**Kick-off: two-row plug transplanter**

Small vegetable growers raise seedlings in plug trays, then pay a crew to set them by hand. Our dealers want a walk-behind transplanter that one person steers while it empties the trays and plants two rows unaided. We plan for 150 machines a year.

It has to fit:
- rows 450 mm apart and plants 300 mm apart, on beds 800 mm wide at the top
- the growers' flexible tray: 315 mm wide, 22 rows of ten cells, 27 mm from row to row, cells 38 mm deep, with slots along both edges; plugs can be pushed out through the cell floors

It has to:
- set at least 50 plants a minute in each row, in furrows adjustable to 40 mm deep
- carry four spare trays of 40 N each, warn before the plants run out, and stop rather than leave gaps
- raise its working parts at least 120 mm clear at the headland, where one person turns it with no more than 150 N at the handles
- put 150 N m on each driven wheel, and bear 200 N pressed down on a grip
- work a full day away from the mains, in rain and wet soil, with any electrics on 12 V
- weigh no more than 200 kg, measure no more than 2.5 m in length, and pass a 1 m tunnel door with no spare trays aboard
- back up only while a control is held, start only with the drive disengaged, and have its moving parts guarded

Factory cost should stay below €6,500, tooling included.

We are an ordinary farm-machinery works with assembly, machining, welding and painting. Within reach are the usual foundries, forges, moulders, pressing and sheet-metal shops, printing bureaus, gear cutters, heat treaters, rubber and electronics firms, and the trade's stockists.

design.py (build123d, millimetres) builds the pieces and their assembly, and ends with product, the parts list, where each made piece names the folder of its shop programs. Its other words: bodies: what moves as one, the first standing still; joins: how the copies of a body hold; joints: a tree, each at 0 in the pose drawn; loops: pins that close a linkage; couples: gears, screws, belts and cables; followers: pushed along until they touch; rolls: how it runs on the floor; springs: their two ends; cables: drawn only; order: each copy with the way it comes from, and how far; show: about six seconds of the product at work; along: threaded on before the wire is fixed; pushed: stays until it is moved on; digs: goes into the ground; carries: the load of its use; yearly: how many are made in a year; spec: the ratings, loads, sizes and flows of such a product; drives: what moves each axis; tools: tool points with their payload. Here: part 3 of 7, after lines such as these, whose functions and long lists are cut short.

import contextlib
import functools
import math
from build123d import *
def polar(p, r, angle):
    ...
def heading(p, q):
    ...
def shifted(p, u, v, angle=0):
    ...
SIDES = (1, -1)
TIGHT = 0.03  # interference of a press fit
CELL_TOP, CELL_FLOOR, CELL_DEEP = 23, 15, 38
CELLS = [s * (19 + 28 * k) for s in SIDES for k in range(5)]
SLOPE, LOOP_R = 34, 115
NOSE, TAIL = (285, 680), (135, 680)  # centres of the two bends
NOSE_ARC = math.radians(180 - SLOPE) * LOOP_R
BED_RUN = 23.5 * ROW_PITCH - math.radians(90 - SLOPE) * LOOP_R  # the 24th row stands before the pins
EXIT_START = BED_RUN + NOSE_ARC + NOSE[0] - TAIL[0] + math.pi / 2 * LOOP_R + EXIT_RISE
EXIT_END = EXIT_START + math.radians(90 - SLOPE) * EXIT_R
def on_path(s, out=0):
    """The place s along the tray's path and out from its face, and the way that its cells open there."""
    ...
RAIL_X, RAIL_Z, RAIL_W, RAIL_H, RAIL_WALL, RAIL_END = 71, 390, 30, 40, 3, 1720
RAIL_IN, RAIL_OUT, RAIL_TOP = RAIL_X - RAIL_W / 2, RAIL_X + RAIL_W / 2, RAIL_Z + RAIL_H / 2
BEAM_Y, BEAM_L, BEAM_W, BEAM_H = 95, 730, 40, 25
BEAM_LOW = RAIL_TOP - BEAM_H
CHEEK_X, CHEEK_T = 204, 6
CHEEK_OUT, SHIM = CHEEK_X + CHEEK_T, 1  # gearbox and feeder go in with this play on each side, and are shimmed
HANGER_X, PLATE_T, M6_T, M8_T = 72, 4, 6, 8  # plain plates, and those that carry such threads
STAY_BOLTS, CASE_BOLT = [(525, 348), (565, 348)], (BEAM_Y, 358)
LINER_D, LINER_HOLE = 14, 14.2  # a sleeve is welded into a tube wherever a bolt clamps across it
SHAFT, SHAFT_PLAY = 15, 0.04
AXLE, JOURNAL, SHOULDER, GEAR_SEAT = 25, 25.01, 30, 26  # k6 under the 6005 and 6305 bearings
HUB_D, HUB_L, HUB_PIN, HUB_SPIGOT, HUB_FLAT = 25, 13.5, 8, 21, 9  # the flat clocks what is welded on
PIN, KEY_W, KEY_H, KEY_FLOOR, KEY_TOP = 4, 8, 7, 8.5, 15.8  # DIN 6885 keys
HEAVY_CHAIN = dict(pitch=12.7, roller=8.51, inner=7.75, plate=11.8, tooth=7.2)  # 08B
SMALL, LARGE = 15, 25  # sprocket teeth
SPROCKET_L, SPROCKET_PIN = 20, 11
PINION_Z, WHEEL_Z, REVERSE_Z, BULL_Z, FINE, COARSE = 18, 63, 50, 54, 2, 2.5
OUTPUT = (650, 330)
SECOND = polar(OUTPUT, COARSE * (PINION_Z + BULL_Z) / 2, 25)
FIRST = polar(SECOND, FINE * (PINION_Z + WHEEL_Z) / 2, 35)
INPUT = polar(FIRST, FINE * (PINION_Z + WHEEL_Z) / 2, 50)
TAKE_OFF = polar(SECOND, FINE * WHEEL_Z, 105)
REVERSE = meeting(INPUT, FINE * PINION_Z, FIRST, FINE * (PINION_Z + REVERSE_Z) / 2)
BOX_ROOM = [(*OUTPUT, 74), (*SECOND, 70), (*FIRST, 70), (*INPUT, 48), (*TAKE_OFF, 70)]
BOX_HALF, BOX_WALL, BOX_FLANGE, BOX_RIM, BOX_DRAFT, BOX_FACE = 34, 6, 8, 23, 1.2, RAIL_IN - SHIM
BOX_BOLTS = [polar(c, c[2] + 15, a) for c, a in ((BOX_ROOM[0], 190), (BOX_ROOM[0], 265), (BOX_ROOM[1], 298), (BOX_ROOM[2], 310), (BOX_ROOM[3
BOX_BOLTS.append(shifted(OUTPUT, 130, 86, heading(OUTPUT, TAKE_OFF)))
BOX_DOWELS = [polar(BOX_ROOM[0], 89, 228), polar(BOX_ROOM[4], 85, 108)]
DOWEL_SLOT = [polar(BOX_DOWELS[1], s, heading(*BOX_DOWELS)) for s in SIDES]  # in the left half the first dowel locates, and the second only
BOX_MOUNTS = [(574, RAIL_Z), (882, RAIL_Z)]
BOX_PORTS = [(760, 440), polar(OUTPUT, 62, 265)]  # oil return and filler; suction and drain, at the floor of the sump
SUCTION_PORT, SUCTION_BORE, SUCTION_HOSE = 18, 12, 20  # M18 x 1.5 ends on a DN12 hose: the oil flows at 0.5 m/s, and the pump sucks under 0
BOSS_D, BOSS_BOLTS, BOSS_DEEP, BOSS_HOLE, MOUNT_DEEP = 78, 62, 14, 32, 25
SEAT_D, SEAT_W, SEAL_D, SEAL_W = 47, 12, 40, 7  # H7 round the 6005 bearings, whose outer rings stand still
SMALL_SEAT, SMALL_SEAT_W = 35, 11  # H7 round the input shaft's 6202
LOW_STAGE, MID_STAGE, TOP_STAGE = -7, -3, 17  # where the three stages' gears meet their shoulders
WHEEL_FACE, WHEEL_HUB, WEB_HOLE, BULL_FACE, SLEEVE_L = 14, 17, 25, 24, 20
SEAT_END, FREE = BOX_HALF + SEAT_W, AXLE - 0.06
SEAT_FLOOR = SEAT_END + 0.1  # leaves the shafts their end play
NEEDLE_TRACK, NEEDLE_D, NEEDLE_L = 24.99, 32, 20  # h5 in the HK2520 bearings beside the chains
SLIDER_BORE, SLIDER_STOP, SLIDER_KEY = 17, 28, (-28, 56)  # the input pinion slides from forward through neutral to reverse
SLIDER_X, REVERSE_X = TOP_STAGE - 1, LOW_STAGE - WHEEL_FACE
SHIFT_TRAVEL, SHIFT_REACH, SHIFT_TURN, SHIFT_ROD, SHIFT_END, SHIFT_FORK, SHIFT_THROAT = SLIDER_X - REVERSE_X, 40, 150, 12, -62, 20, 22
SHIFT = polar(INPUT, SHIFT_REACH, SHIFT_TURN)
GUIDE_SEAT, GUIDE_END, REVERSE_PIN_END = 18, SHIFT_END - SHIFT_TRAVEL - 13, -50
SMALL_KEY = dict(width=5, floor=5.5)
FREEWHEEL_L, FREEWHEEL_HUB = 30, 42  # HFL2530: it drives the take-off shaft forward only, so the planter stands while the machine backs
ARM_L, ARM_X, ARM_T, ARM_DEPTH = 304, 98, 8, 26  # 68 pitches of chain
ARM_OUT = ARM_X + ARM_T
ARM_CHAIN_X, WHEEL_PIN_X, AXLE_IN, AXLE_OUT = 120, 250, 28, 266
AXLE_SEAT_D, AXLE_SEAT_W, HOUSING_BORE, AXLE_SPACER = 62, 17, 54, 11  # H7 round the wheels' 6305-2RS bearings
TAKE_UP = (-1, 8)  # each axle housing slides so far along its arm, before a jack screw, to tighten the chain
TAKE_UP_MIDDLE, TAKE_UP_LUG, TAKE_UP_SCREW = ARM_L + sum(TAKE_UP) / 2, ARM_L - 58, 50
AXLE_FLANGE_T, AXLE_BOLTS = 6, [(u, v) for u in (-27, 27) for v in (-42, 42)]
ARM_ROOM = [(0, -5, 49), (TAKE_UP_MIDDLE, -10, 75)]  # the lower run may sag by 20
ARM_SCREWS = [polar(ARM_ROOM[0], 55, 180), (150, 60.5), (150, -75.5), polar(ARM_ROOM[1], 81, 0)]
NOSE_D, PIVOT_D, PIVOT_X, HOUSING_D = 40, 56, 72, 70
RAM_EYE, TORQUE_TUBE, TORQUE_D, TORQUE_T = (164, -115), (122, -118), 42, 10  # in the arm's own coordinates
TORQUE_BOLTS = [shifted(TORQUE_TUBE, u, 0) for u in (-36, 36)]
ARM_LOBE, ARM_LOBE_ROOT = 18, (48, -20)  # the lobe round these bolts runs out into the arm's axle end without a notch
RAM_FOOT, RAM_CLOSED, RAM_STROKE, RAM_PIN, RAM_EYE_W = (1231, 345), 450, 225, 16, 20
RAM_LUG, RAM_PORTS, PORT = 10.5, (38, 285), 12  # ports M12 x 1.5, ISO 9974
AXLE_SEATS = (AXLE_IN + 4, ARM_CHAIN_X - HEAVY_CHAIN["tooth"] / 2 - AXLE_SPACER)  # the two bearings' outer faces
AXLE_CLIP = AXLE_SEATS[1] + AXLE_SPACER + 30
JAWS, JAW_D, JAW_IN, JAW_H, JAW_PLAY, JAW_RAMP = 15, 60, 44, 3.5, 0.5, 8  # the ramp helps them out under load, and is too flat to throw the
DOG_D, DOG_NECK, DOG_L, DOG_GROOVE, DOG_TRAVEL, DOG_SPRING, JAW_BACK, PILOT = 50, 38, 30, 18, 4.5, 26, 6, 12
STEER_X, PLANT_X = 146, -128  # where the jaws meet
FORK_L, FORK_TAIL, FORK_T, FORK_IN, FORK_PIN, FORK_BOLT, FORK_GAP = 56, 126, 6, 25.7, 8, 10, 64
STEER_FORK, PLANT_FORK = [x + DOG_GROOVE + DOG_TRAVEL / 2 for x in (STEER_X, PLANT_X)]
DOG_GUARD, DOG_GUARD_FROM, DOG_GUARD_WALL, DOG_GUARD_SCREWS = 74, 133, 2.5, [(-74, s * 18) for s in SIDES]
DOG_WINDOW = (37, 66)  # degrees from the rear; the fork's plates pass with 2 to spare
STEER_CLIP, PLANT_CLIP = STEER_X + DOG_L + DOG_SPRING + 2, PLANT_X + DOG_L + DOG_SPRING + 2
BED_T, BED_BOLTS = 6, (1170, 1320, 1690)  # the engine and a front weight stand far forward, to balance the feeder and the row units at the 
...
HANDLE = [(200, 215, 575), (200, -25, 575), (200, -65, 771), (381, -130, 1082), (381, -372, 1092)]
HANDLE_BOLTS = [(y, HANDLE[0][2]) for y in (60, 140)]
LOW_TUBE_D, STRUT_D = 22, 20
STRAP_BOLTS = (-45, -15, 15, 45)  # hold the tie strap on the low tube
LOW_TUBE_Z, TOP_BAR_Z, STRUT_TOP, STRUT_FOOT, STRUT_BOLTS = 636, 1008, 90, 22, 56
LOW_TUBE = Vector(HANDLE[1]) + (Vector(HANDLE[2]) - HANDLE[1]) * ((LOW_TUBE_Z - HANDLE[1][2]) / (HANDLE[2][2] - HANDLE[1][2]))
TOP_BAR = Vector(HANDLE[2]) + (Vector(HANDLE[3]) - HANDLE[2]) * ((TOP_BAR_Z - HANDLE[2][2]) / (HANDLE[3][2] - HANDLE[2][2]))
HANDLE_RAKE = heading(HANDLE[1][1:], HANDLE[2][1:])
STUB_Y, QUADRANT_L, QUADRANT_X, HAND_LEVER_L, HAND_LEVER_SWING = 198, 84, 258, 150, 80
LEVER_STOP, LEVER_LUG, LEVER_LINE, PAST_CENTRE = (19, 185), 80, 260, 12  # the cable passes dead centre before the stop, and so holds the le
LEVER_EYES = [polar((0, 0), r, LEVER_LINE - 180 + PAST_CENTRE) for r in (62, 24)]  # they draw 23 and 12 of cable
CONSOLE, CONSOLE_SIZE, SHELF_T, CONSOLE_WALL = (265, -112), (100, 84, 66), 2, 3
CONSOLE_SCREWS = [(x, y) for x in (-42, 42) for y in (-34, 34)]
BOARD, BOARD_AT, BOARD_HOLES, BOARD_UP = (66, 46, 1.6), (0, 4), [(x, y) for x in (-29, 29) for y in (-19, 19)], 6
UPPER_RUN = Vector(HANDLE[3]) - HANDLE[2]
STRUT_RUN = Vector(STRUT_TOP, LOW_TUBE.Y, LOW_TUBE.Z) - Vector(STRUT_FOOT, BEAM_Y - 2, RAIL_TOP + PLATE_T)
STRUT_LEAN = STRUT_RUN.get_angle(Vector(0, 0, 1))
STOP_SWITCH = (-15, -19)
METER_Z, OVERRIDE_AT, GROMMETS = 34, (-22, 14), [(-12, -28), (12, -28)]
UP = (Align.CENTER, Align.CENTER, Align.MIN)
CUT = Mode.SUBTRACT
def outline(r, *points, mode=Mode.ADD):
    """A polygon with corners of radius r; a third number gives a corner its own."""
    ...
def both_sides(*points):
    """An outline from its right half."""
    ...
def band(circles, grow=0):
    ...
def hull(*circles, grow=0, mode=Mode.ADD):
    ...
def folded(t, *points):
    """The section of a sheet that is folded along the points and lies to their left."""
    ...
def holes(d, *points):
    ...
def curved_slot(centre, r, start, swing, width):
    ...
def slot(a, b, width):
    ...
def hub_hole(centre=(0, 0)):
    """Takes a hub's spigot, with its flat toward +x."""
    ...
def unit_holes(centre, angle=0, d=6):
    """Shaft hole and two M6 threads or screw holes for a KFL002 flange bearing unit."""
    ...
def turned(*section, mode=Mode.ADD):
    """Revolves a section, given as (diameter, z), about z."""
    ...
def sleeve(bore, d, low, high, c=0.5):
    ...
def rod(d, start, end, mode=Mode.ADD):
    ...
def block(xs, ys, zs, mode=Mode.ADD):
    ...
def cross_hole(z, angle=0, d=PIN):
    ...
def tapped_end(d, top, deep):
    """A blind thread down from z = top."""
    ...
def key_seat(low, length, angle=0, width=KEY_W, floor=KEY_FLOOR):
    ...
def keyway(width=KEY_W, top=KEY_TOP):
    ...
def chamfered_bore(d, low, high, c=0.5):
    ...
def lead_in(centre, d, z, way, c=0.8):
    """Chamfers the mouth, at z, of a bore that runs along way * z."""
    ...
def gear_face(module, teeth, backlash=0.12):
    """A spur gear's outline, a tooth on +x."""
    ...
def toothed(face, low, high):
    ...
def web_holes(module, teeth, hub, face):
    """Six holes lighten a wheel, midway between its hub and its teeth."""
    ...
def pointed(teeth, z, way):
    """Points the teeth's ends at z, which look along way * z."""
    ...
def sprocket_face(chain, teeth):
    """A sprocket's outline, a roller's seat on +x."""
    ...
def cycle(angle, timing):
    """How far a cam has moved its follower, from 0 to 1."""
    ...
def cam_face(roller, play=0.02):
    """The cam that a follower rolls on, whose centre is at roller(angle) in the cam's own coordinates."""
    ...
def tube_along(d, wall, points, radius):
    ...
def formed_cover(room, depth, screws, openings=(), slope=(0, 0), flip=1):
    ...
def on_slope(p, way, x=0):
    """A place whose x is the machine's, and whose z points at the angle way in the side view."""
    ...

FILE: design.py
def make_stub_axle():
    low, high = PRESS_HUB_IN, PRESS_HUB_OUT
    with BuildPart() as stub:
        turned((0, STUB_ROOT - 5), (20, STUB_ROOT - 5), (20, low), (STUB_D, low), (STUB_D, high + 0.05), (14.3, high + 0.05), (14.3, high + 1.15), (14.96, high + 1.15), (14.96, high + 3.5), (14, high + 4), (0, high + 4))
        split(bisect_by=Plane((0, 0, STUB_ROOT), z_dir=(0, *polar((0, 0), 1, 90 - PRESS_LEAN))))
    return stub.part


def make_cradle():
    top = BEAM_LOW - M8_T
    with BuildPart() as cradle:
        with BuildSketch(Plane.YZ):
            outline(14, (BEAM_Y + 19, top, 0), (BEAM_Y - 19, top, 0), (10, 242, 25), (-172, 311), (-201, 307), (-201, 279, 0), (*SCRAPER_TOP, 0), (*polar(SCRAPER_TOP, 21, SCRAPER_TURN), 0), (-180, 262, 20), (0, 180, 25), (42, 184, 25))
            holes(ROD_D + 0.3, SCRAPER_ROD)
        extrude(amount=CRADLE_T / 2, both=True)
    return cradle.part


def make_cradle_foot():
    with BuildPart() as foot:
        with BuildSketch():
            RectangleRounded(2 * FOOT_BOLTS + 26, BEAM_W, 5)
            holes(8, (-FOOT_BOLTS, 0), (FOOT_BOLTS, 0))
        extrude(amount=-M8_T)
    return foot.part


def make_tube(d, wall, length):
    with BuildPart() as tube:
        sleeve(d - 2 * wall, d, -length / 2, length / 2, 0)
    return tube.part


BLADE_PLANE = on_slope(SCRAPER_KNEE, BLADE_TURN - 90)  # its y points back up the blade


def make_scraper_bracket():
    with BuildPart() as bracket:
        with BuildSketch(Plane.YZ):
            folded(SCRAPER_T, polar(SCRAPER_KNEE, 32, BLADE_TURN), SCRAPER_KNEE, SCRAPER_TOP)
        extrude(amount=BLADE_X + 20, both=True)
        with BuildSketch(Plane(on_slope(SCRAPER_TOP, SCRAPER_TURN - 90))):
            outline(0, *both_sides((12, -22, 6), (BLADE_X - 20, -78), (BLADE_X - 20, -140)))
            for s in SIDES:
                outline(0, (s * 32, 0), (s * 100, 0), (s * 100, -78), (s * (BLADE_X + 20), -78))
        extrude(amount=40, both=True, mode=CUT)
        with BuildSketch(Plane(BLADE_PLANE)):
            with Locations(*[(s * BLADE_X + u, -v) for s in SIDES for u, v in BLADE_SCREWS]):
                Circle(2.75)
        extrude(amount=SCRAPER_T, mode=CUT)
    return bracket.part


def make_blade():
    with BuildPart() as blade:
        with BuildSketch():
            outline(3, (-21, -8), (21, -8), (8, -BLADE_L), (-38, 1 - BLADE_L))
            with Locations(*[(u, -v) for u, v in BLADE_SCREWS]):
                SlotCenterToCenter(6, 5.5, rotation=90, mode=CUT)  # to follow wear
        extrude(amount=1, both=True)
    return blade.part


# ---------------------------------------------------------------- feeder
def make_side_plate():
    with BuildPart() as plate:
        with BuildSketch(Plane.YZ):
            outline(12, (30, 556), (120, 544), (345, 532), (392, 532), (455, 580), (562, 620), (562, 660), (500, 700), (420, 745, 40), (*on_path(BED_RUN, 18)[0], 60), on_path(200, 18)[0], on_path(200, -45)[0], (113, 866, 6), (113, 746, 6), (40, 746, 6), (36, 782), (-8, 812), (-42, 784), (-42, 738), (-28, 716), (-28, 680), (-2, 630))
            unit_holes(CAMSHAFT, 0, 6.6)
            holes(17, INDEX, RECEIVER)
            holes(8 - TIGHT, LINK_PIVOT)
            holes(9, *TIE_BARS)
            holes(6.6, *GUIDE_BOLTS, CLIP_SCREWS[0])
            holes(8, *FEEDER_MOUNTS, *COVER_MOUNTS, *DRIVE_POSTS[:2], *HANDLE_BOLTS, *TIMING_HOOD["posts"], *SECTOR_HOOD["posts"])
            holes(5, *BED_SCREWS, STRIP_SCREW)
            for window in SIDE_WINDOWS:
                outline(12, *window, mode=CUT)
        extrude(amount=SIDE_T)
    return plate.part


def make_guide(side):
    """The inner (-1) or outer (1) lip of the groove that the tray's edge runs in."""
    turn = BED_RUN + NOSE_ARC + NOSE[0] - TAIL[0]
    stations = [BED_TO + 10, BED_RUN, BED_RUN + NOSE_ARC, turn, turn + math.pi / 2 * LOOP_R, EXIT_START, EXIT_END, EXIT_END + 8]
    near, far = side * GUIDE_GAP / 2, side * (GUIDE_GAP / 2 + GUIDE_W)
    with BuildPart() as guide:
        with BuildSketch(Plane.YZ):
            with BuildLine():
                for out, lead in ((near, 20), (far, 0)):
                    for k, (a, b) in enumerate(zip([stations[0] + lead, *stations[1:]], stations[1:])):
                        points = [on_path(s, out)[0] for s in (a, (a + b) / 2, b)]
                        ThreePointArc(*points) if k % 2 else Line(points[0], points[2])
                Polyline(on_path(stations[0] + 20, near)[0], on_path(stations[0], near + side * 6)[0], on_path(stations[0], far)[0])  # lead-in
                Line(on_path(stations[-1], near)[0], on_path(stations[-1], far)[0])
            make_face()
        extrude(amount=GUIDE_T)
    return guide.part


def make_tie_bar():
    with BuildPart() as bar:
        sleeve(0, ROD_D, -SIDE_X, SIDE_X)
        for s in SIDES:
            turned((0, s * SIDE_X), (8, s * SIDE_X), (8, s * (SIDE_X - 16)), (6.8, s * (SIDE_X - 16)), (6.8, s * (SIDE_X - 22)), (0, s * (SIDE_X - 24)), mode=CUT)
        for x in TIE_SCREWS:
            cross_hole(x, 0, 5)
    return bar.part


BED_PLACE = on_slope(*on_path(0, -BED_DROP - BED_SHEET))  # its y runs down the slope from the tray's end


def make_tray_bed():
    with BuildPart() as bed:
        with BuildSketch(Plane.XZ.offset(-BED_FROM)):
            folded(BED_SHEET, (-SIDE_X, 25), (-SIDE_X, 0), (SIDE_X, 0), (SIDE_X, 25))
        extrude(amount=BED_FROM - BED_TO)
        with BuildSketch():
            with Locations(*BED_SLOTS):
                SlotOverall(26, 8, rotation=90)  # soil and water drop through
            with Locations((CELLS[0], SWITCH_AT + 13)):
                RectangleRounded(8, 56, 2)
        extrude(amount=BED_SHEET, mode=CUT)
        for p in BED_SCREWS:
            rod(5.5, *[(BED_PLACE.inverse() * Pos(s * 170, *p)).position for s in SIDES], CUT)
    return bed.part


def make_wire(d, length):
    with BuildPart() as wire:
        Cylinder(d / 2, length)
    return wire.part


def make_switch_plate():
    with BuildPart() as plate:
        with BuildSketch():
            outline(3, (-18, -11), (SWITCH_SPAN + 18, -11), (SWITCH_SPAN + 18, SWITCH_DROP), (-18, SWITCH_DROP, 0))
            holes(3, *[(k + u, v) for k in (0, SWITCH_SPAN) for u, v in SWITCH_HOLES])
        extrude(amount=-3)
    return plate.part


def make_red_cover():
    half = CHEEK_X - SHIM + COVER_T
    with BuildPart() as cover:
        with BuildSketch(Plane.XY.offset(COVER_LOW)):
            folded(COVER_T, (-half, 200), (-half, COVER_Y), (half, COVER_Y), (half, 200))
        extrude(amount=COVER_TOP - COVER_LOW)
        with BuildSketch(Plane.XZ.offset(-COVER_Y)):
            outline(0, *both_sides((180, COVER_HIGH, 4), (180, COVER_TOP - 10), (188, COVER_TOP)))
            with Locations(*SKIRT_SCREWS):
                Circle(2.75)
        extrude(amount=-COVER_T, mode=CUT)
        with BuildSketch(Plane.YZ):
            outline(0, (135, COVER_TOP), (200, COVER_TOP - 45), (200, COVER_TOP))
            with Locations(*COVER_MOUNTS):
                Circle(4.5)
        extrude(amount=half, both=True, mode=CUT)
    return cover.part


def make_skirt():
    with BuildPart() as skirt:
        with BuildSketch(Plane.XZ):
            outline(2, (-156, 838), (156, 838), (156, 885), (-156, 885))
            holes(40, *[(52 * (k - 2.5), 897) for k in range(6)])
            holes(5.5, *SKIRT_SCREWS)
        extrude(amount=-2)
    return skirt.part


def make_exit_strip():
    with BuildPart() as strip:
        with BuildSketch(Plane.XY.offset(STRIP_Z)):
            folded(2, (SIDE_X, STRIP_Y - 29), (SIDE_X, STRIP_Y), (-SIDE_X, STRIP_Y), (-SIDE_X, STRIP_Y - 29))
        extrude(amount=11, both=True)
        with BuildSketch(Plane.XZ):
            with Locations(*[(x, STRIP_Z) for x in CELLS]):
                RectangleRounded(20, 11, 3)
        extrude(amount=20, both=True, mode=CUT)
        rod(5.5, (-170, *STRIP_SCREW), (170, *STRIP_SCREW), CUT)
    return strip.part


def make_star_wheel():
    tooth = [(STAR_R - 5, -5), (STAR_R, -5), (STAR_R + 6, -1.2), (STAR_R + 6, 1.2), (STAR_R, 5), (STAR_R - 5, 5)]
    with BuildPart() as star:
        with BuildSketch():
            outline(0, *[shifted((0, 0), u, v, k * 360 / STAR_TEETH) for k in range(STAR_TEETH) for u, v in tooth])
            hub_hole()
        extrude(amount=-STAR_T)
    return star.part


def make_geneva_wheel():
    with BuildPart() as wheel:
        with BuildSketch():
            Circle(GENEVA_R)
            with PolarLocations(GENEVA_SPAN, STAR_TEETH):
                Circle(LOCK_R + 0.4, mode=CUT)
            with PolarLocations(GENEVA_SPAN - GENEVA_CRANK + 14.5, STAR_TEETH, start_angle=180 / STAR_TEETH):
                SlotCenterToCenter(30, GENEVA_PIN + 0.9, mode=CUT)
            holes(22, *[polar((0, 0), 36, 60 * k) for k in range(6)])
            hub_hole()
        extrude(amount=-GENEVA_T)
    return wheel.part


def make_geneva_shaft():
    end = FEEDER_CHAIN_X + 3 - TIMING_X
    with BuildPart() as shaft:
        turned((0, -6), (2 * LOCK_R, -6), (2 * LOCK_R, 0), (SHAFT - SHAFT_PLAY, 0), (SHAFT - SHAFT_PLAY, end - 1), (SHAFT - 2, end), (0, end))
        rod(2 * GENEVA_R + 5, (GENEVA_SPAN, 0, -6), (GENEVA_SPAN, 0, 0), CUT)  # lets the wheel pass
        cross_hole(GEAR_PIN)
        cross_hole(FEEDER_CHAIN_X - SPROCKET_PIN - TIMING_X)
    return shaft.part

def make_drive_plate():
    with BuildPart() as plate:
        with BuildSketch(Plane.YZ):
            hull(*DRIVE_ROOM, grow=RIM)
            for post, along in zip(DRIVE_POSTS, (385, 215, 85)):
                hull((*post, 12), (*polar(CROSS, along, heading(CROSS, GENEVA)), 30))
            outline(0, (430, 600), (560, 560), DRIVE_POSTS[2], (535, 618), (452, 655), DRIVE_POSTS[1])  # beside the claw
            holes(19, CROSS)
            slot(*FEEDER_JOCKEY[::2], 6.6)
            holes(HUB_D + 0.3, GENEVA)
            holes(9, *DRIVE_POSTS)
            holes(5, *DRIVE_SCREWS)
        extrude(amount=SIDE_T)
    return plate.part


def make_pusher_cam():
    with BuildPart() as cam:
        with BuildSketch():
            add(cam_face(lambda a: polar((0, 0), CAM_BASE + FOLLOWER_D / 2 + PUSH_STROKE * cycle(a, PUSH_TIMING), a)))
            hub_hole()
        extrude(amount=CAM_T)
    return cam.part


def make_receiver_cam(turn, play):
    """The sector's spring presses one roller on the lifting cam; the stripping cam has play."""

    def roller(a):
        p = polar(SECTOR, SECTOR_ARM, turn + SECTOR_SWING * cycle(a, SWING_TIMING))
        return polar((0, 0), math.dist(CROSS, p), heading(CROSS, p) - a)

    with BuildPart() as cam:
        with BuildSketch():
            add(cam_face(roller, play))
            hub_hole()
        extrude(amount=CAM_T)
    return cam.part


def make_pin_guide():
    with BuildPart() as guide:  # z is the pins' way
        Box(2 * SIDE_X, PIN_GUIDE[1], PIN_GUIDE[0])
        with Locations(*[(x, 0) for x in CELLS]):
            Hole((PUSH_PIN + 0.6) / 2)
        with Locations(*[(s * PUSH_ROD_X, 0) for s in SIDES]):
            Hole(PUSH_ROD / 2)
        for s in SIDES:
            for _, z in GUIDE_BOLTS:
                rod(6, (s * SIDE_X, z - NOSE[1], 0), (s * (SIDE_X - 18), z - NOSE[1], 0), CUT)
    return guide.part


def make_pusher_bar():
    with BuildPart() as bar:
        Box(PUSH_BAR[0], PUSH_BAR[2], PUSH_BAR[1], align=UP)
        with Locations(*[(x, 0, PUSH_BAR[1]) for x in CELLS]):
            Hole(PUSH_PIN / 2, PIN_DEEP + 3)
        with Locations(*[(x, 0, PUSH_BAR[1] - PIN_DEEP - 4.8) for x in CELLS]):
            Cone(0, PUSH_PIN / 2, 1.8, align=UP, mode=CUT)
        with Locations(*[(s * PUSH_ROD_X, 0) for s in SIDES]):
            Hole(PUSH_BUSH / 2)
        for x in BRACKET_SCREWS:
            rod(5, (x, 0, 0), (x, 0, 12), CUT)
    return bar.part


def make_pusher_pin():
    length = PUSH_TIP - PUSH_BAR_Y - PUSH_BAR[1] + PIN_DEEP
    with BuildPart() as pin:
        turned((0, 0), (PUSH_PIN - 1, 0), (PUSH_PIN + TIGHT, 1), (PUSH_PIN + TIGHT, length - 1), (PUSH_PIN - 2, length), (0, length))
    return pin.part


def make_pusher_rod():
    groove, d = PUSH_TIP - PUSH_BAR_Y + 1.5, PUSH_ROD - SHAFT_PLAY
    with BuildPart() as guide:  # from the pin guide's face rearward
        turned((0, 0), (PUSH_ROD - 1, 0), (PUSH_ROD + TIGHT, 1), (PUSH_ROD + TIGHT, PIN_GUIDE[0]), (d, PIN_GUIDE[0]), (d, groove), (8, groove), (8, groove + 1.05), (d, groove + 1.05), (d, groove + 4), (d - 2, groove + 5), (0, groove + 5))
    return guide.part


def make_roller_bracket():
    with BuildPart() as bracket:
        with BuildSketch():
            folded(PLATE_T, (BRACKET_SCREWS[1] + 8, PUSH_BAR_Y), (PUSH_ROLLER_X, PUSH_BAR_Y), (PUSH_ROLLER_X, PUSH_ROLLER_Y - 11))
        extrude(amount=10, both=True)
        rod(8.1, (0, PUSH_ROLLER_Y, 0), (12, PUSH_ROLLER_Y, 0), CUT)
        for x in BRACKET_SCREWS:
            rod(5.5, (x, PUSH_BAR_Y - 5, 0), (x, PUSH_BAR_Y, 0), CUT)
    return bracket.part


def make_receiver():
    end, half, (y, z) = RECEIVER_END, BELT_W / 2, POCKET
    with BuildPart() as receiver:  # drawn in the side view, z across the machine
        block((y - half, y + half), (z - POCKET_BACK, z + 5), (-end, end))
        with BuildSketch(Plane.XY.offset(end - 4), Plane.XY.offset(-end)):
            hull((*POCKET_PIVOT, 8), (y + 8, z - 12, 12))
        extrude(amount=4)
        for s in SIDES:
            rod(JOURNAL_D, (*POCKET_PIVOT, s * (end - 1)), (*POCKET_PIVOT, s * (RECEIVER_ARM_X + PLATE_T)))
        rod(JOURNAL_D, (*POCKET_TAIL, end - 1), (*POCKET_TAIL, SIDE_X - SPACER_L + 0.5))
        for x in CELLS:
            rod(POCKET_D, (y - half, z, x), (y + half, z, x), CUT)  # grips the plug's top
            add(Solid.make_cone(CELL_TOP / 2, POCKET_D / 2, 10, Plane((y - half, z, x), z_dir=(1, 0, 0))), mode=CUT)
            block((y - half, y + half), (z, z + 5), (x - POCKET_MOUTH / 2, x + POCKET_MOUTH / 2), CUT)
            block((y - half, y + half), (z - POCKET_BACK + 9, z), (x - 3.5, x + 3.5), CUT)  # for the comb
    return receiver.part


def make_receiver_arm():
    with BuildPart() as arm:
        with BuildSketch(Plane.YZ):
            hull((*RECEIVER, 19), (*POCKET_PIVOT, 10))
            hub_hole(RECEIVER)
            holes(JOURNAL_D + 0.3, POCKET_PIVOT)
        extrude(amount=PLATE_T)
    return arm.part


def make_receiver_link():
    with BuildPart() as link:
        with BuildSketch(Plane.YZ):
            hull((*LINK_PIVOT, 10), (*POCKET_TAIL, 9))
            holes(8.1, LINK_PIVOT)
            holes(JOURNAL_D + 0.3, POCKET_TAIL)
        extrude(amount=CLAW_ROD_T)
    return link.part


def make_comb():
    heel = polar(COMB_KNEE, COMB_FLAT, 0)
    with BuildPart() as comb:
        with BuildSketch(Plane.YZ):
            folded(COMB_T, polar(COMB_KNEE, COMB_SCREWS + 10, COMB_ROOT), COMB_KNEE, heel, polar(heel, COMB_L, COMB_TURN))
        extrude(amount=max(CELLS) + 2, both=True)
        with BuildSketch(Plane(on_slope(COMB_KNEE, COMB_ROOT - 90))):
            for a, b in zip(sorted(CELLS), sorted(CELLS)[1:]):
                outline(3, (a + 2, -14), (b - 2, -14), (b - 2, 60), (a + 2, 60))
            with Locations(*[(x, -COMB_SCREWS) for x in TIE_SCREWS[::2]]):
                Circle(2.75)
        extrude(amount=60, both=True, mode=CUT)
    return comb.part


def make_sector():
    mesh, pitch = heading(SECTOR, RECEIVER), 360 / SECTOR_Z
    with BuildPart() as sector:  # about its pivot
        with BuildSketch():
            add(gear_face(SECTOR_M, SECTOR_Z, 0.3).rotate(Axis.Z, mesh))
            outline(0, (0, 0), polar((0, 0), 130, mesh - 10.5 * pitch), polar((0, 0), 130, mesh + 2.5 * pitch), mode=Mode.INTERSECT)
            hull((0, 0, 17), (*polar((0, 0), 60, mesh - 4 * pitch), 23))
            for turn in SECTOR_TURNS:
                hull((0, 0, 17), (*polar((0, 0), SECTOR_ARM, turn), 14))
            hook = (SECTOR_HOOK[0] - SECTOR[0], SECTOR_HOOK[1] - SECTOR[1])
            hull((0, 0, 15), (*hook, 9))
            holes(20.3, (0, 0))
            holes(6, hook)
            holes(16.3, *[polar((0, 0), SECTOR_ARM, turn) for turn in SECTOR_TURNS])
        extrude(amount=SECTOR_T)
    return sector.part


def make_follower_boss():
    with BuildPart() as boss:  # the stud's plain shank, then its thread
        turned((8.1, 0), (16, 0), (16, -STUD_L), (8, -STUD_L), (8, -10.5), (8.1, -10.5))
    return boss.part


def make_hooked_spring(ends, d, wire):
    length, r = (ends[1] - ends[0]).length, (d - wire) / 2
    with BuildPart() as spring:
        sleeve(d - 2 * wire, d, 0.8 * d, length - 0.8 * d, 0)
        with BuildSketch(Plane.XZ):  # its hooks
            with Locations((0, length / 2)):
                SlotOverall(length, 2 * r + 1.4, rotation=90)
                SlotOverall(length - 2.8, 2 * r - 1.4, rotation=90, mode=CUT)
        extrude(amount=0.7, both=True)
    return spring.part


# ---------------------------------------------------------------- gearbox
def box_bosses(side):
    """Each shaft, and whether it passes through this half."""
    return [(OUTPUT, True), (SECOND, False), (FIRST, False), (INPUT, side > 0), (TAKE_OFF, side < 0)]


def box_ports(side):
    """Each thread of 1.5 pitch: the oil ports, and on the right the forward switch's."""
    return [(PORT, BOX_PORTS[0]), (PORT if side > 0 else SUCTION_PORT, BOX_PORTS[1]), *[(PORT, SHIFT)] * (side > 0)]


def nose_bolts():
    return [polar(OUTPUT, BOSS_BOLTS / 2, 45 + 90 * k) for k in range(4)]


def box_seat(centre, side):
    """The diameter and the floor of a bearing's seat."""
    return (SMALL_SEAT, SEAT_FLOOR - SEAT_W + SMALL_SEAT_W) if (centre, side) == (INPUT, -1) else (SEAT_D, SEAT_FLOOR)


def tapered(grow, low, high):
    return Solid.make_loft([Pos(0, 0, z) * band(BOX_ROOM, grow - math.tan(math.radians(BOX_DRAFT)) * z) for z in (low, high)], ruled=True)


def gearbox_room(low):
    with BuildPart() as room:
        add(tapered(1, low, BOX_HALF))
        fillet(room.faces().sort_by(Axis.Z)[-1].edges(), 3)
    return room.part


def gearbox_casting(stock=0):
    """The right half as cast, open toward -z; stock lies on the faces that are machined."""
    draft, room = math.tan(math.radians(BOX_DRAFT)), gearbox_room(-stock - 1)

    def post(p, d, low, high, mode=Mode.ADD):
        add(Solid.make_cone(d / 2 + draft * (high - low), d / 2, high - low, Plane((*p, low))), mode=mode)

    with BuildPart() as half:
        add(tapered(BOX_WALL + 1, 0, BOX_HALF + BOX_WALL))
        fillet(half.faces().sort_by(Axis.Z)[-1].edges(), 7)
        add(tapered(BOX_RIM, -stock, BOX_FLANGE))
        for centre, _ in box_bosses(1):
            post(centre, 62 if centre in (SECOND, FIRST) else BOSS_D - 2, BOX_HALF, BOX_FACE + stock)
        for p, d in ((REVERSE, 26), (SHIFT, 28), *zip(BOX_PORTS, (21, 28))):
            post(p, d, BOX_HALF, BOX_FACE + stock)
        for p in BOX_MOUNTS:
            rib = [(*p, 11), (*polar(p, 24, heading(p, SECOND)), 11)]
            add(Solid.make_loft([Pos(0, 0, z) * band(rib, draft * (BOX_FACE - z)) for z in (-stock, BOX_FACE + stock)], ruled=True))
        add(room, mode=CUT)
    return half.part


def make_gearbox_half(side):
    with BuildPart() as half:
        add(gearbox_casting())
        for centre, through in box_bosses(side):
            d, floor = box_seat(centre, side)
            rod(d, (*centre, BOX_HALF - 1), (*centre, floor), CUT)
            lead_in(centre, d, BOX_HALF, 1)
            rod(d - SEAT_D + SEAL_D, (*centre, floor - 1), (*centre, SEAT_END + (SEAL_W if through else 2)), CUT)
            if through:
                lead_in(centre, SEAL_D, SEAT_FLOOR, 1, 0.5)
                rod(BOSS_HOLE, (*centre, SEAT_END), (*centre, BOX_FACE), CUT)
        if side < 0:
            rod(GUIDE_SEAT, (*SHIFT, BOX_HALF - 1), (*SHIFT, BOX_FACE), CUT)
            rod(SHAFT, (*REVERSE, BOX_HALF - 1), (*REVERSE, -REVERSE_PIN_END), CUT)
            rod(6.6, (*REVERSE, BOX_HALF), (*REVERSE, BOX_FACE), CUT)
        for p in BOX_BOLTS:
            rod(6 if side > 0 else 6.6, (*p, 0), (*p, BOX_FLANGE), CUT)
        for p in BOX_DOWELS if side > 0 else BOX_DOWELS[:1]:
            rod(6 - TIGHT * (side > 0), (*p, 0), (*p, BOX_FLANGE), CUT)
        if side < 0:
            with BuildSketch():
                hull(*[(*p, 3) for p in DOWEL_SLOT])
            extrude(amount=BOX_FLANGE, mode=CUT)
        for p in BOX_MOUNTS:
            rod(8, (*p, BOX_FACE - MOUNT_DEEP), (*p, BOX_FACE), CUT)
        for p in nose_bolts():
            rod(6, (*p, BOX_FACE - BOSS_DEEP), (*p, BOX_FACE), CUT)
        for d, p in box_ports(side):
            rod(d, (*p, BOX_HALF - 1), (*p, BOX_FACE), CUT)
        if side < 0:
            mirror(about=Plane.XY, mode=Mode.REPLACE)
    return half.part


def stepped(*steps):
    """A shaft through (diameter, from, to), its ends chamfered."""
    points = [p for d, low, high in steps for p in ((d, low), (d, high))]
    (first, start), (last, end) = points[0], points[-1]
    turned((0, start), (first - 2, start), (first, start + 1), *points[1:-1], (last, end - 1), (last - 2, end), (0, end))


def grooved(d, low, high, at):
    """Steps of a shaft with a groove for a DIN 471 circlip."""
    return [(d, low, at), (23.9, at, at + 1.3), (d, at + 1.3, high)]


def gear_seat(stage):
    """Steps of a shaft from a wheel's shoulder on; the wheel passes clear over the bearing's journal."""
    return [(GEAR_SEAT, stage, stage + WHEEL_HUB - 0.2), (JOURNAL, stage + WHEEL_HUB - 0.2, SEAT_END)]


def make_input_shaft():
    stop = SLIDER_X + WHEEL_FACE
    with BuildPart() as shaft:
        stepped((SHAFT + 0.01, -BOX_HALF - SMALL_SEAT_W, -BOX_HALF), (SLIDER_BORE - SHAFT_PLAY, -BOX_HALF, stop), (SLIDER_STOP, stop, BOX_HALF), (JOURNAL, BOX_HALF, SEAT_END), (FREE, SEAT_END, BELT_X + 23))
        key_seat(*SLIDER_KEY, **SMALL_KEY)
        key_seat(PULLEY_KEY, 25)
    return shaft.part


def make_sliding_pinion():
    with BuildPart() as pinion:
        toothed(gear_face(FINE, PINION_Z), 0, WHEEL_FACE)
        chamfered_bore(SLIDER_BORE, 0, WHEEL_FACE)
        keyway(5.1, 10.8)
        pointed(PINION_Z, WHEEL_FACE, 1)
        pointed(PINION_Z, 0, -1)
    return pinion.part


def make_reverse_idler():
    hub = REVERSE_X + BOX_HALF - 1.2
    with BuildPart() as idler:
        toothed(gear_face(FINE, PINION_Z), 0, WHEEL_FACE)
        rod(26, (0, 0, -hub), (0, 0, 0))
        chamfered_bore(17, -hub, WHEEL_FACE)
        pointed(PINION_Z, WHEEL_FACE, 1)
    return idler.part


def make_reverse_pin():
    head = REVERSE_PIN_END - LOW_STAGE - 1.2
    with BuildPart() as pin:
        turned((0, 0), (SHAFT - 2, 0), (SHAFT - 0.02, -1), (SHAFT - 0.02, head), (22, head), (22, head - 2.5), (0, head - 2.5))
        tapped_end(6, 0, 15)
    return pin.part


def make_shift_fork():
    gap = WHEEL_FACE / 2 + 0.2
    with BuildPart() as fork:  # a cheek lies on each face of the pinion
        with BuildSketch():
            outline(0, (11, -12), (SHIFT_REACH + 10, -10, 9), (SHIFT_REACH + 10, 10, 9), (11, 12))
            holes(SLIDER_STOP + 0.5, (0, 0))
            holes(SHIFT_ROD + 0.2, (SHIFT_REACH, 0))
        extrude(amount=SHIFT_FORK / 2, both=True)
        block((0, SHIFT_THROAT), (-15, 15), (-gap, gap), CUT)
    return fork.part


def make_shift_rail():
    with BuildPart() as rail:
        sleeve(0, SHIFT_ROD - SHAFT_PLAY, SHIFT_END, BOX_HALF - 0.8, 1)
        turned((0, SHIFT_END), (5, SHIFT_END), (5, SHIFT_END + 12), (0, SHIFT_END + 13.5), mode=CUT)  # the cable's end is set in here
    return rail.part


def make_shift_guide():
    floor = SHIFT_END - SHIFT_TRAVEL
    with BuildPart() as guide:
        turned((SHIFT_ROD + 1, -BOX_HALF), (GUIDE_SEAT - 1, -BOX_HALF), (GUIDE_SEAT + TIGHT, -BOX_HALF - 1), (GUIDE_SEAT + TIGHT, -BOX_FACE), (22, -BOX_FACE), (22, GUIDE_END + 0.5), (21, GUIDE_END), (9, GUIDE_END), (8, GUIDE_END + 0.5), (8, floor - 1.2), (SHIFT_ROD, floor), (SHIFT_ROD, -BOX_HALF - 0.5))
    return guide.part


def make_first_shaft():
    with BuildPart() as shaft:
        stepped((JOURNAL, -SEAT_END, 0.5 - BOX_HALF), (GEAR_SEAT, 0.5 - BOX_HALF, LOW_STAGE), (SHOULDER, LOW_STAGE, TOP_STAGE), *gear_seat(TOP_STAGE))
        toothed(gear_face(FINE, PINION_Z), MID_STAGE - 1, MID_STAGE + WHEEL_FACE + 1)
        key_seat(TOP_STAGE + 0.5, 16)
        key_seat(1 - BOX_HALF, 25)
    return shaft.part


def make_second_shaft():
    with BuildPart() as shaft:
        stepped((JOURNAL, -SEAT_END, -BOX_HALF), (SHOULDER, -BOX_HALF, MID_STAGE), *gear_seat(MID_STAGE))
        toothed(gear_face(COARSE, PINION_Z), 2 - BOX_HALF, LOW_STAGE + 1)
        key_seat(MID_STAGE + 0.5, 16)
    return shaft.part


def make_take_off_shaft():
    with BuildPart() as shaft:
        stepped(*grooved(FREE, PLANT_X - JAW_H - PILOT, -SEAT_END, PLANT_CLIP), (JOURNAL, -SEAT_END, -BOX_HALF), (SHOULDER, -BOX_HALF, MID_STAGE - 1.1), (NEEDLE_TRACK, MID_STAGE - 1.1, BOX_HALF), (JOURNAL, BOX_HALF, SEAT_END))
        for angle in (0, 180):
            key_seat(PLANT_X + 2, 40, angle)
    return shaft.part


def make_output_shaft():
    right = [(NEEDLE_TRACK, SEAT_END, ARM_OUT), *grooved(FREE, ARM_OUT, STEER_X, STEER_X - JAW_H + 0.1)[:2], *grooved(FREE, STEER_X - JAW_H + 1.4, STEER_CLIP + 5, STEER_CLIP)]
    with BuildPart() as shaft:
        stepped(*[(d, -high, -low) for d, low, high in right[::-1]], (JOURNAL, -SEAT_END, 0.5 - BOX_HALF), (GEAR_SEAT, 0.5 - BOX_HALF, LOW_STAGE), (SHOULDER, LOW_STAGE, BOX_HALF), (JOURNAL, BOX_HALF, SEAT_END), *right)
        key_seat(1 - BOX_HALF, 25)
        for angle in (0, 180):
            for low in (STEER_X + 2, -STEER_X - 42):
                key_seat(low, 40, angle)
    return shaft.part


def make_keyed_wheel(module, teeth, face, length, slid_into=False):
    with BuildPart() as wheel:
        toothed(gear_face(module, teeth), 0, face)
        rod(38, (0, 0, 0), (0, 0, length - 1))
        rod(31.5, (0, 0, 0), (0, 0, length))
        turned((0, 0), (GEAR_SEAT + 1.5, 0), (GEAR_SEAT - TIGHT, 0.8), (GEAR_SEAT - TIGHT, length), (0, length), mode=CUT)
        keyway()
        if teeth > REVERSE_Z:
            web_holes(module, teeth, 38, face)
        if slid_into:
            pointed(teeth, 0, -1)
    return wheel.part


def make_take_off_gear():
    length = BOX_HALF - MID_STAGE - 1.2
    with BuildPart() as wheel:
        toothed(gear_face(FINE, WHEEL_Z), 0, WHEEL_FACE)
        sleeve(0, FREEWHEEL_HUB, 0, length)
        chamfered_bore(NEEDLE_D - 0.02, 0, length)
        web_holes(FINE, WHEEL_Z, FREEWHEEL_HUB, WHEEL_FACE)
    return wheel.part


def make_nose():
    neck, end, seat = PIVOT_X - 2.2 - BOX_FACE, ARM_OUT - BOX_FACE, NEEDLE_D - 0.02
    with BuildPart() as nose:
        turned((28, -1.8), (BOSS_HOLE - 1, -1.8), (BOSS_HOLE - 0.04, -1.3), (BOSS_HOLE - 0.04, 0), (BOSS_D - 2, 0), (BOSS_D - 2, 7.5), (BOSS_D - 3, 8), (48, 8), (48, neck), (NOSE_D - 0.06, neck), (NOSE_D - 0.06, end - 1), (NOSE_D - 2, end), (seat + 1, end), (seat, end - 0.5), (seat, end - NEEDLE_L - 1), (28, end - NEEDLE_L - 1))
        with PolarLocations(BOSS_BOLTS / 2, 4, start_angle=45):
            Cylinder(3.3, 8, align=UP, mode=CUT)
    return nose.part


# ---------------------------------------------------------------- wheel arms and clutches
def make_arm_plate():
    with BuildPart() as plate:
        with BuildSketch():
            hull(*ARM_ROOM, grow=RIM)
            hull(*[(*p, ARM_LOBE - RIM) for p in (ARM_LOBE_ROOT, *TORQUE_BOLTS)], ARM_ROOM[1], grow=RIM)
            holes(PIVOT_D + 0.3, (0, 0))
            slot(*[(ARM_L + u, 0) for u in TAKE_UP], HOUSING_D + 0.5)
            holes(8, *[(TAKE_UP_MIDDLE + u, v) for u, v in AXLE_BOLTS])
            holes(11, *TORQUE_BOLTS)
            holes(5, *ARM_SCREWS)
        extrude(amount=ARM_T)
    return plate.part


def make_axle_housing():
    low, high = AXLE_SEATS
    with BuildPart() as housing:
        turned((HOUSING_D - 1, low), (HOUSING_D, low + 0.5), (HOUSING_D, ARM_OUT), (AXLE_SEAT_D + 1, ARM_OUT), (AXLE_SEAT_D, ARM_OUT - 0.5), (AXLE_SEAT_D, high - AXLE_SEAT_W), (HOUSING_BORE, high - AXLE_SEAT_W), (HOUSING_BORE, low + AXLE_SEAT_W), (AXLE_SEAT_D, low + AXLE_SEAT_W), (AXLE_SEAT_D, low + 0.5), (AXLE_SEAT_D + 1, low))
    return housing.part


def make_axle_flange():
    with BuildPart() as flange:
        with BuildSketch():
            RectangleRounded(90, 106, 12)
            holes(HOUSING_D + 0.3, (0, 0))
            for u, v in AXLE_BOLTS:
                slot(*[(TAKE_UP_MIDDLE - ARM_L - k + u, v) for k in TAKE_UP[::-1]], 8.5)
        extrude(amount=AXLE_FLANGE_T)
    return flange.part


def make_axle():
    low, high = AXLE_SEATS
    with BuildPart() as axle:
        stepped((FREE, AXLE_IN, low - 1.3), (23.9, low - 1.3, low), (JOURNAL, low, low + AXLE_SEAT_W), (FREE, low + AXLE_SEAT_W, high - AXLE_SEAT_W), (JOURNAL, high - AXLE_SEAT_W, high), *grooved(FREE, high, AXLE_OUT, AXLE_CLIP))
        key_seat(ARM_CHAIN_X - 1, 25)
        cross_hole(WHEEL_PIN_X, 0, 8.2)
    return axle.part


def make_torque_flange():
    with BuildPart() as flange:
        with BuildSketch():
            hull((36, 0, 14), (0, 0, 28), (-36, 0, 14), (0, 0, 28))
            holes(10, (-36, 0), (36, 0))
            holes(20, (0, 0))
        extrude(amount=TORQUE_T)
    return flange.part


def make_ram_lug():
    eye = (RAM_EYE[0] - TORQUE_TUBE[0], RAM_EYE[1] - TORQUE_TUBE[1])
    with BuildPart() as lug:
        with BuildSketch():
            hull((0, 0, 29), (*eye, 17))
            holes(TORQUE_D + 0.3, (0, 0))
            holes(RAM_PIN + 0.3, eye)
        extrude(amount=6)
    return lug.part


def jaw_gap(depth):
    """The gap between two jaws, about +x, so far below their tips."""
    half, out = 90 / JAWS, JAW_PLAY + (JAW_H / 2 - depth) * math.tan(math.radians(JAW_RAMP))
    return [shifted((0, 0), r, s * out, s * half) for s in SIDES for r in (JAW_IN / 2 - 2, JAW_D / 2 + 2)[::s]]


def jaws(tip, way, start):
    """Cuts the gaps into a ring whose face, at z = tip, looks along way * z."""
    gap = Solid.make_loft([Wire.make_polygon([(*p, tip - way * depth) for p in jaw_gap(depth)]) for depth in (-0.5, JAW_H)], ruled=True)
    with PolarLocations(0, JAWS, start_angle=start):
        add(gap, mode=CUT)


def make_clutch_sprocket():
    half, low, tip = HEAVY_CHAIN["tooth"] / 2, ARM_OUT + 1.2 - ARM_CHAIN_X, STEER_X - ARM_CHAIN_X
    floor = tip - JAW_H
    with BuildPart() as sprocket:
        toothed(sprocket_face(HEAVY_CHAIN, SMALL), -half, half)
        turned((0, low), (43, low), (44, low + 0.5), (44, floor - JAW_BACK), (JAW_D, floor - JAW_BACK), (JAW_D, tip), (JAW_IN, tip), (JAW_IN, floor), (0, floor))
        chamfered_bore(28, low, floor)
        jaws(tip, 1, 0)
    return sprocket.part


def make_jaw_hub():
    back, pilot = -JAW_H - JAW_BACK, -JAW_H - PILOT - 1
    with BuildPart() as hub:  # the take-off shaft's end runs in it, and carries it
        turned((SHAFT, -32), (29, -32), (30, -31.5), (30, -19), (38, -19), (38, back), (JAW_D, back), (JAW_D, 0), (JAW_IN, 0), (JAW_IN, -JAW_H), (AXLE + 2, -JAW_H), (AXLE, -JAW_H - 1), (AXLE, pilot), (SHAFT, pilot))
        jaws(0, 1, 0)
        cross_hole(-24)
    return hub.part


def make_dog():
    a, b = DOG_GROOVE - FORK_PIN / 2 - 0.2, DOG_GROOVE + FORK_PIN / 2 + 0.2
    with BuildPart() as dog:
        turned((0, 0), (JAW_IN, 0), (JAW_IN, -JAW_H), (JAW_D, -JAW_H), (JAW_D, JAW_BACK), (DOG_D, JAW_BACK), (DOG_D, a), (DOG_NECK, a), (DOG_NECK, b), (DOG_D, b), (DOG_D, DOG_L - 0.5), (DOG_D - 1, DOG_L), (0, DOG_L))
        chamfered_bore(AXLE, 0, DOG_L)
        jaws(-JAW_H, -1, 180)
        block((-KEY_TOP, KEY_TOP), (-KEY_W / 2 - 0.05, KEY_W / 2 + 0.05), (0, DOG_L), CUT)  # two keys, so that the bore carries no load
    return dog.part


def make_fork(tail=FORK_TAIL):
    """The fork's long plate, or without a tail its short one."""
    with BuildPart() as fork:
        with BuildSketch():
            hull((0, FORK_L, 8), (0, 0, 14), *[(0, -tail, 7), (0, 0, 14)] * bool(tail))
            holes(18.2, (0, 0))
            holes(FORK_PIN - TIGHT, (0, FORK_L))
            if tail:
                holes(5, (0, -tail))
        extrude(amount=FORK_T)
    return fork.part


def make_dog_guard():
    r, wall, end = DOG_GUARD / 2, DOG_GUARD_WALL, CHEEK_OUT - DOG_GUARD_FROM
    with BuildPart() as guard:  # keeps the tyre's dirt off a steering clutch; the fork comes in from behind
        sleeve(DOG_GUARD, DOG_GUARD + 2 * wall, 0, end, 0)
        with BuildSketch(Plane.XY.offset(end)):
            hull(*[(*p, 7) for p in DOG_GUARD_SCREWS], (0, 0, r + wall))
            holes(5.5, *DOG_GUARD_SCREWS)
        extrude(amount=wall)
        with BuildSketch():  # the windows' sides run square through the wall
            for s in SIDES:
                outline(0, (0, 0), *[polar((0, 0), DOG_GUARD, 180 + s * angle) for angle in DOG_WINDOW[::s]])
        extrude(amount=STEER_FORK + 18 - DOG_GUARD_FROM, mode=CUT)
    return guard.part


# ---------------------------------------------------------------- engine bed and belt clutch
def make_engine_bed():
    with BuildPart() as bed:
        with BuildSketch():
            outline(10, *both_sides((RAIL_OUT, BED_BOLTS[0] - 20), (RAIL_OUT, RAIL_END - 60), (118, RAIL_END - 50), (118, RAIL_END + 10), (100, RAIL_END + 20), (100, RAIL_END + 125, 60)))
            holes(9, *[(s * RAIL_X, y) for s in SIDES for y in BED_BOLTS])
            holes(9, *[(x, WEIGHT_Y + y) for x, y in WEIGHT_BOLTS])
            outline(20, *both_sides(*[(45, y) for y in BED_WINDOW]), mode=CUT)
            holes(6.6, (STRAINER_AT[0] + CLIP_SCREW, STRAINER_AT[1] + 22))
            with Locations(*[(ENGINE_X + x, ENGINE[0] + y) for x, y in ENGINE_FEET]):
                SlotCenterToCenter(10, 9, rotation=90, mode=CUT)
        extrude(amount=BED_T)
    return bed.part


def make_ram_foot():
    with BuildPart() as lug:
        with BuildSketch(Plane.YZ):
            outline(0, (RAM_FOOT[0] - 17, RAIL_TOP), (RAM_FOOT[0] - 17, RAM_FOOT[1] - 17, 17), (RAM_FOOT[0] + 22, RAM_FOOT[1] - 17, 17), (RAM_FOOT[0] + 90, RAIL_TOP))
            holes(RAM_PIN + 0.3, RAM_FOOT)
        extrude(amount=6)
    return lug.part


def make_front_weight():
    w, d, h = WEIGHT
    with BuildPart() as weight:  # it hangs under z = 0
        block((-w / 2, w / 2), (-d / 2, d / 2), (-h, 0))
        for p in WEIGHT_BOLTS:
            rod(8, (*p, 0), (*p, -26), CUT)
    return weight.part


def make_bumper():
    with BuildPart() as bumper:
        tube_along(HANDLE_D, HANDLE_WALL, BUMPER, HANDLE_R)
    return bumper.part


def make_belt_plate():
    with BuildPart() as plate:
        with BuildSketch(Plane.YZ):
            hull(*GUARD_ROOM, grow=RIM)
            for y, z in GUARD_BOLTS:
                outline(12, (y - 55, 440), (y - 18, z - 15), (y + 18, z - 15), (y + 55, 440))
            holes(9, *GUARD_BOLTS)
            holes(8, IDLER_PIVOT, *KEEPERS)
            holes(5, *GUARD_SCREWS, INTERLOCK_AT)
            holes(3, *[shifted(CLUTCH_SWITCH, *p, 90) for p in SWITCH_HOLES])
            holes(10.2, BRAKE_ANCHOR)
            holes(30, ENGINE, INPUT)
            for v, width in ((0, 30.5), (BOSS_BOLTS / 2, 6.6), (-BOSS_BOLTS / 2, 6.6)):  # the pump slides, to tighten its belt
                slot(*[shifted(PUMP, s * PUMP_SLOT / 2, v) for s in SIDES], width)
            with Locations((BOX_MOUNTS[1][0], RAIL_Z - 10)):
                SlotCenterToCenter(20, 24, rotation=90, mode=CUT)
            curved_slot(IDLER_PIVOT, TAIL_R, TAIL_TURN - 5, IDLER_SWING + 8, 11)  # with room for the belt to wear
        extrude(amount=M6_T)
    return plate.part

def make_thimble():
    groove = -M8_T - THIMBLE_TRAVEL
    with BuildPart() as thimble:  # z = 0 where its spring stands on the lug
        turned((5.2, groove - 4), (THIMBLE_D - 1, groove - 4), (THIMBLE_D, groove - 3.5), (THIMBLE_D, groove - 1.1), (14.3, groove - 1.1), (14.3, groove), (THIMBLE_D, groove), (THIMBLE_D, CLUTCH_SPRING), (22, CLUTCH_SPRING), (22, CLUTCH_SPRING + 12), (8, CLUTCH_SPRING + 12), (8, CLUTCH_SPRING - 2), (5.2, CLUTCH_SPRING - 2))
    return thimble.part


def make_idler_arm():
    with BuildPart() as arm:
        with BuildSketch(Plane.YZ):
            for p, r in ((IDLER, 11), (IDLER_TAIL, 12), (SHOE, 12)):
                hull((*IDLER_PIVOT, 17), (*p, r))
            holes(20.3, IDLER_PIVOT)
            holes(8, IDLER)
            holes(10.2, IDLER_TAIL, SHOE)
        extrude(amount=IDLER_T)
    return arm.part


def make_grooved_pin(d, length, *grooves):
    """A spring's hook or a cable's eye lies in each groove."""
    with BuildPart() as pin:
        sleeve(0, d, 0, length)
        for z in grooves:
            turned((d - 3, z - 1.6), (d, z - 1.6), (d, z + 1.6), (d - 3, z + 1.6), mode=CUT)
    return pin.part


def make_brake_shoe():
    with BuildPart() as shoe:  # z = 0 in the middle of the belt
        turned((0, BELT_FACE + 0.5 - BELT_X), (10, BELT_FACE + 0.5 - BELT_X), (10, -5), (SHOE_D, -5), (SHOE_D, 4.5), (SHOE_D - 1, 5), (0, 5))
    return shoe.part


def make_white_plate():
    with BuildPart() as plate:
        with BuildSketch(Plane.YZ):
            hull(*WHITE_ROOM, grow=RIM)
            hull((*CASE_BOLT, 13), (*DISC_DRIVE, 30))
            outline(10, (490, 400), (511, 335), (579, 335), (610, 430))
            for centre in (DISC_DRIVE, FEED, TAKE_OFF):
                unit_holes(centre)
            slot(*WHITE_JOCKEY[::2], 6.6)
            holes(9, *STAY_BOLTS, CASE_BOLT)
            holes(5, *WHITE_SCREWS)
        extrude(amount=PLATE_T)
    return plate.part


COVERS = {
    "White cover": dict(room=WHITE_ROOM, depth=WHITE_DEPTH, screws=WHITE_SCREWS, slope=WHITE_SLOPE, flip=-1),
    "Red chain cover": dict(room=RED_ROOM, depth=34, screws=RED_SCREWS, openings=[(*DISC, 20), (*DISC_DRIVE, 20)], flip=-1),
    "Feeder chain cover": dict(room=DRIVE_ROOM, depth=34, screws=DRIVE_SCREWS),
    **{name: dict(room=ARM_ROOM, depth=ARM_DEPTH, screws=ARM_SCREWS, openings=[(0, 0, JAW_D + 2), (TAKE_UP_MIDDLE, 0, 58)], flip=s) for name, s in (("Arm cover", 1), ("Left arm cover", -1))},
    "Belt guard": dict(room=GUARD_ROOM, depth=50, screws=GUARD_SCREWS),
}


def make_cover(name):
    return formed_cover(**COVERS[name])


# ---------------------------------------------------------------- handles and controls
def handle_points(side):
    return [(side * x, y, z) for x, y, z in HANDLE]


def make_handle(side):
    with BuildPart() as handle:
        tube_along(HANDLE_D, HANDLE_WALL, handle_points(side), HANDLE_R)
        for p in HANDLE_BOLTS:
            rod(LINER_HOLE, (side * 180, *p), (side * 220, *p), CUT)
    return handle.part


def coped_tube(d, wall, half, direction):
    """A cross tube along z whose ends fit the handles, which cross it at z = +-half along direction."""
    with BuildPart() as tube:
        sleeve(d - 2 * wall, d, -half, half, 0)
        for s in SIDES:
            way = Vector(direction[0], direction[1], s * direction[2]).normalized() * 40
            rod(HANDLE_D, Vector(0, 0, s * half) - way, Vector(0, 0, s * half) + way, CUT)
    return tube.part


def make_low_tube():
    with BuildPart() as tube:
        add(coped_tube(LOW_TUBE_D, 2, LOW_TUBE.X, (1, 0, 0)))
        for x in STRAP_BOLTS:
            cross_hole(x, -HANDLE_RAKE, 5.5)
    return tube.part


def make_top_bar():
    return coped_tube(ROD_D, 2, TOP_BAR.X, (math.hypot(UPPER_RUN.Y, UPPER_RUN.Z), 0, UPPER_RUN.X))


def strut_plane(side):
    """z runs from the foot on the beam up to the low tube."""
    run = Vector(side * STRUT_RUN.X, STRUT_RUN.Y, STRUT_RUN.Z)
    return Plane((side * STRUT_FOOT, BEAM_Y - 2, RAIL_TOP + PLATE_T), x_dir=run.cross(Vector(0, 0, 1)).cross(run), z_dir=run)


def strut_cope(side):
    plane = strut_plane(side)
    return Vector(0, 0, STRUT_RUN.length), Vector(plane.x_dir.X, plane.y_dir.X, plane.z_dir.X)


def make_strut(side):
    top, way = strut_cope(side)
    with BuildPart() as strut:
        sleeve(STRUT_D - 4, STRUT_D, -STRUT_D, top.Z, 0)
        split(bisect_by=Plane.XY.rotated((0, STRUT_LEAN, 0)))
        rod(LOW_TUBE_D, top - way * 40, top + way * 40, CUT)
    return strut.part


def make_strut_foot():
    with BuildPart() as foot:
        with BuildSketch():
            RectangleRounded(140, BEAM_W, 6)
            holes(9, (-STRUT_BOLTS, 0), (STRUT_BOLTS, 0))
            holes(6, *[(s * STRUT_FOOT, -2) for s in SIDES])
        extrude(amount=PLATE_T)
    return foot.part


def make_tie_strap():
    with BuildPart() as strap:
        with BuildSketch(Plane.XZ):
            outline(4, *both_sides((19, LOW_TUBE_Z - 46), (19, LOW_TUBE_Z - 9), (54, LOW_TUBE_Z - 9), (54, LOW_TUBE_Z + 9), (8, LOW_TUBE_Z + 9), (8, TIE_BARS[0][1] + 12)))
            holes(5, *[(x, LOW_TUBE_Z) for x in STRAP_BOLTS])
            holes(5.5, (0, TIE_BARS[0][1]))
        extrude(amount=PLATE_T)
    return strap.part


def make_stub_tube():
    with BuildPart() as tube:
        sleeve(ROD_D - 4, ROD_D, 0, QUADRANT_X + 18 - HANDLE[0][0], 0)
        rod(HANDLE_D, (-40, 0, 0), (40, 0, 0), CUT)
    return tube.part


def make_quadrant():
    with BuildPart() as plate:
        with BuildSketch():
            hull((0, 0, 28), (*polar((0, 0), LEVER_LUG, LEVER_LINE), 12))
            outline(0, (0, 20), (-QUADRANT_L + 45, 9), (-QUADRANT_L + 6, 9), (-QUADRANT_L + 6, -9), (0, -26))
            holes(ROD_D, (-QUADRANT_L, 0))
            holes(8, (0, 0))
            holes(8 - TIGHT, polar((0, 0), *LEVER_STOP))
        extrude(amount=M8_T)
    return plate.part


def make_hand_lever():
    with BuildPart() as lever:
        with BuildSketch():
            hull((0, 0, 29), (*LEVER_EYES[0], 9))
            outline(0, *both_sides((11, 0), (5, HAND_LEVER_L - 30), (5, HAND_LEVER_L)))
            curved_slot((0, 0), *LEVER_STOP, HAND_LEVER_SWING, 8.2)
            holes(8.2, (0, 0), *LEVER_EYES)
        extrude(amount=5)
    return lever.part


def make_shelf():
    w, d, _ = CONSOLE_SIZE
    with BuildPart() as shelf:  # its top is z = 0
        with BuildSketch(Plane.YZ):
            folded(SHELF_T, (-d / 2 - 4, -36), (-d / 2 - 4, -SHELF_T), (d / 2, -SHELF_T))
        extrude(amount=w / 2, both=True)
        for a, b in ((-w / 2, STOP_SWITCH[0] - 19), (STOP_SWITCH[0] + 19, w / 2)):
            block((a, b), (-d, 2 - d / 2), (-40, 0), CUT)
        block((STOP_SWITCH[0] - 9.6, STOP_SWITCH[0] + 9.6), (-d, -d / 2), (STOP_SWITCH[1] - 6.45, STOP_SWITCH[1] + 6.45), CUT)
        with BuildSketch():
            with Locations(*CONSOLE_SCREWS):
                Circle(1.7)
            with Locations(*[(BOARD_AT[0] + x, BOARD_AT[1] + y) for x, y in BOARD_HOLES]):
                Circle(2.1)  # clinch standoffs
            with Locations(*GROMMETS):
                Circle(8)
        extrude(amount=-SHELF_T, mode=CUT)
    return shelf.part


def make_console():
    w, d, h = CONSOLE_SIZE
    with BuildPart() as box:
        with BuildSketch():
            RectangleRounded(w, d, 6)
        extrude(amount=h)
        fillet(box.faces().sort_by(Axis.Z)[-1].edges(), 5)
        block((CONSOLE_WALL - w / 2, w / 2 - CONSOLE_WALL), (CONSOLE_WALL - d / 2, d / 2 - CONSOLE_WALL), (0, h - CONSOLE_WALL), CUT)
        for x, y in CONSOLE_SCREWS:
            block((x - math.copysign(4, x), x + math.copysign(6, x)), (y - math.copysign(4, y), y + math.copysign(6, y)), (0, 12))
            rod(2.3, (x, y, 0), (x, y, 12), CUT)
        block((-35.1, 35.1), (-d, 5 - d / 2), (METER_Z - 20.1, METER_Z + 20.1), CUT)
        block((OVERRIDE_AT[0] - 9.6, OVERRIDE_AT[0] + 9.6), (OVERRIDE_AT[1] - 6.45, OVERRIDE_AT[1] + 6.45), (h - 5, h), CUT)
        block((OVERRIDE_AT[0] - 13, OVERRIDE_AT[0] + 13), (OVERRIDE_AT[1] - 9, OVERRIDE_AT[1] + 9), (h - 5, h - SHELF_T), CUT)
        for k in range(3):  # the buzzer sounds through these
            rod(3, (w / 2 - 5, 6 + 7 * k, 20), (w / 2, 6 + 7 * k, 20), CUT)
    return box.part


def make_board():
    with BuildPart() as board:
        with BuildSketch():
            Rectangle(*BOARD[:2])
            holes(3.2, *BOARD_HOLES)
        extrude(amount=BOARD[2])
    return board.part
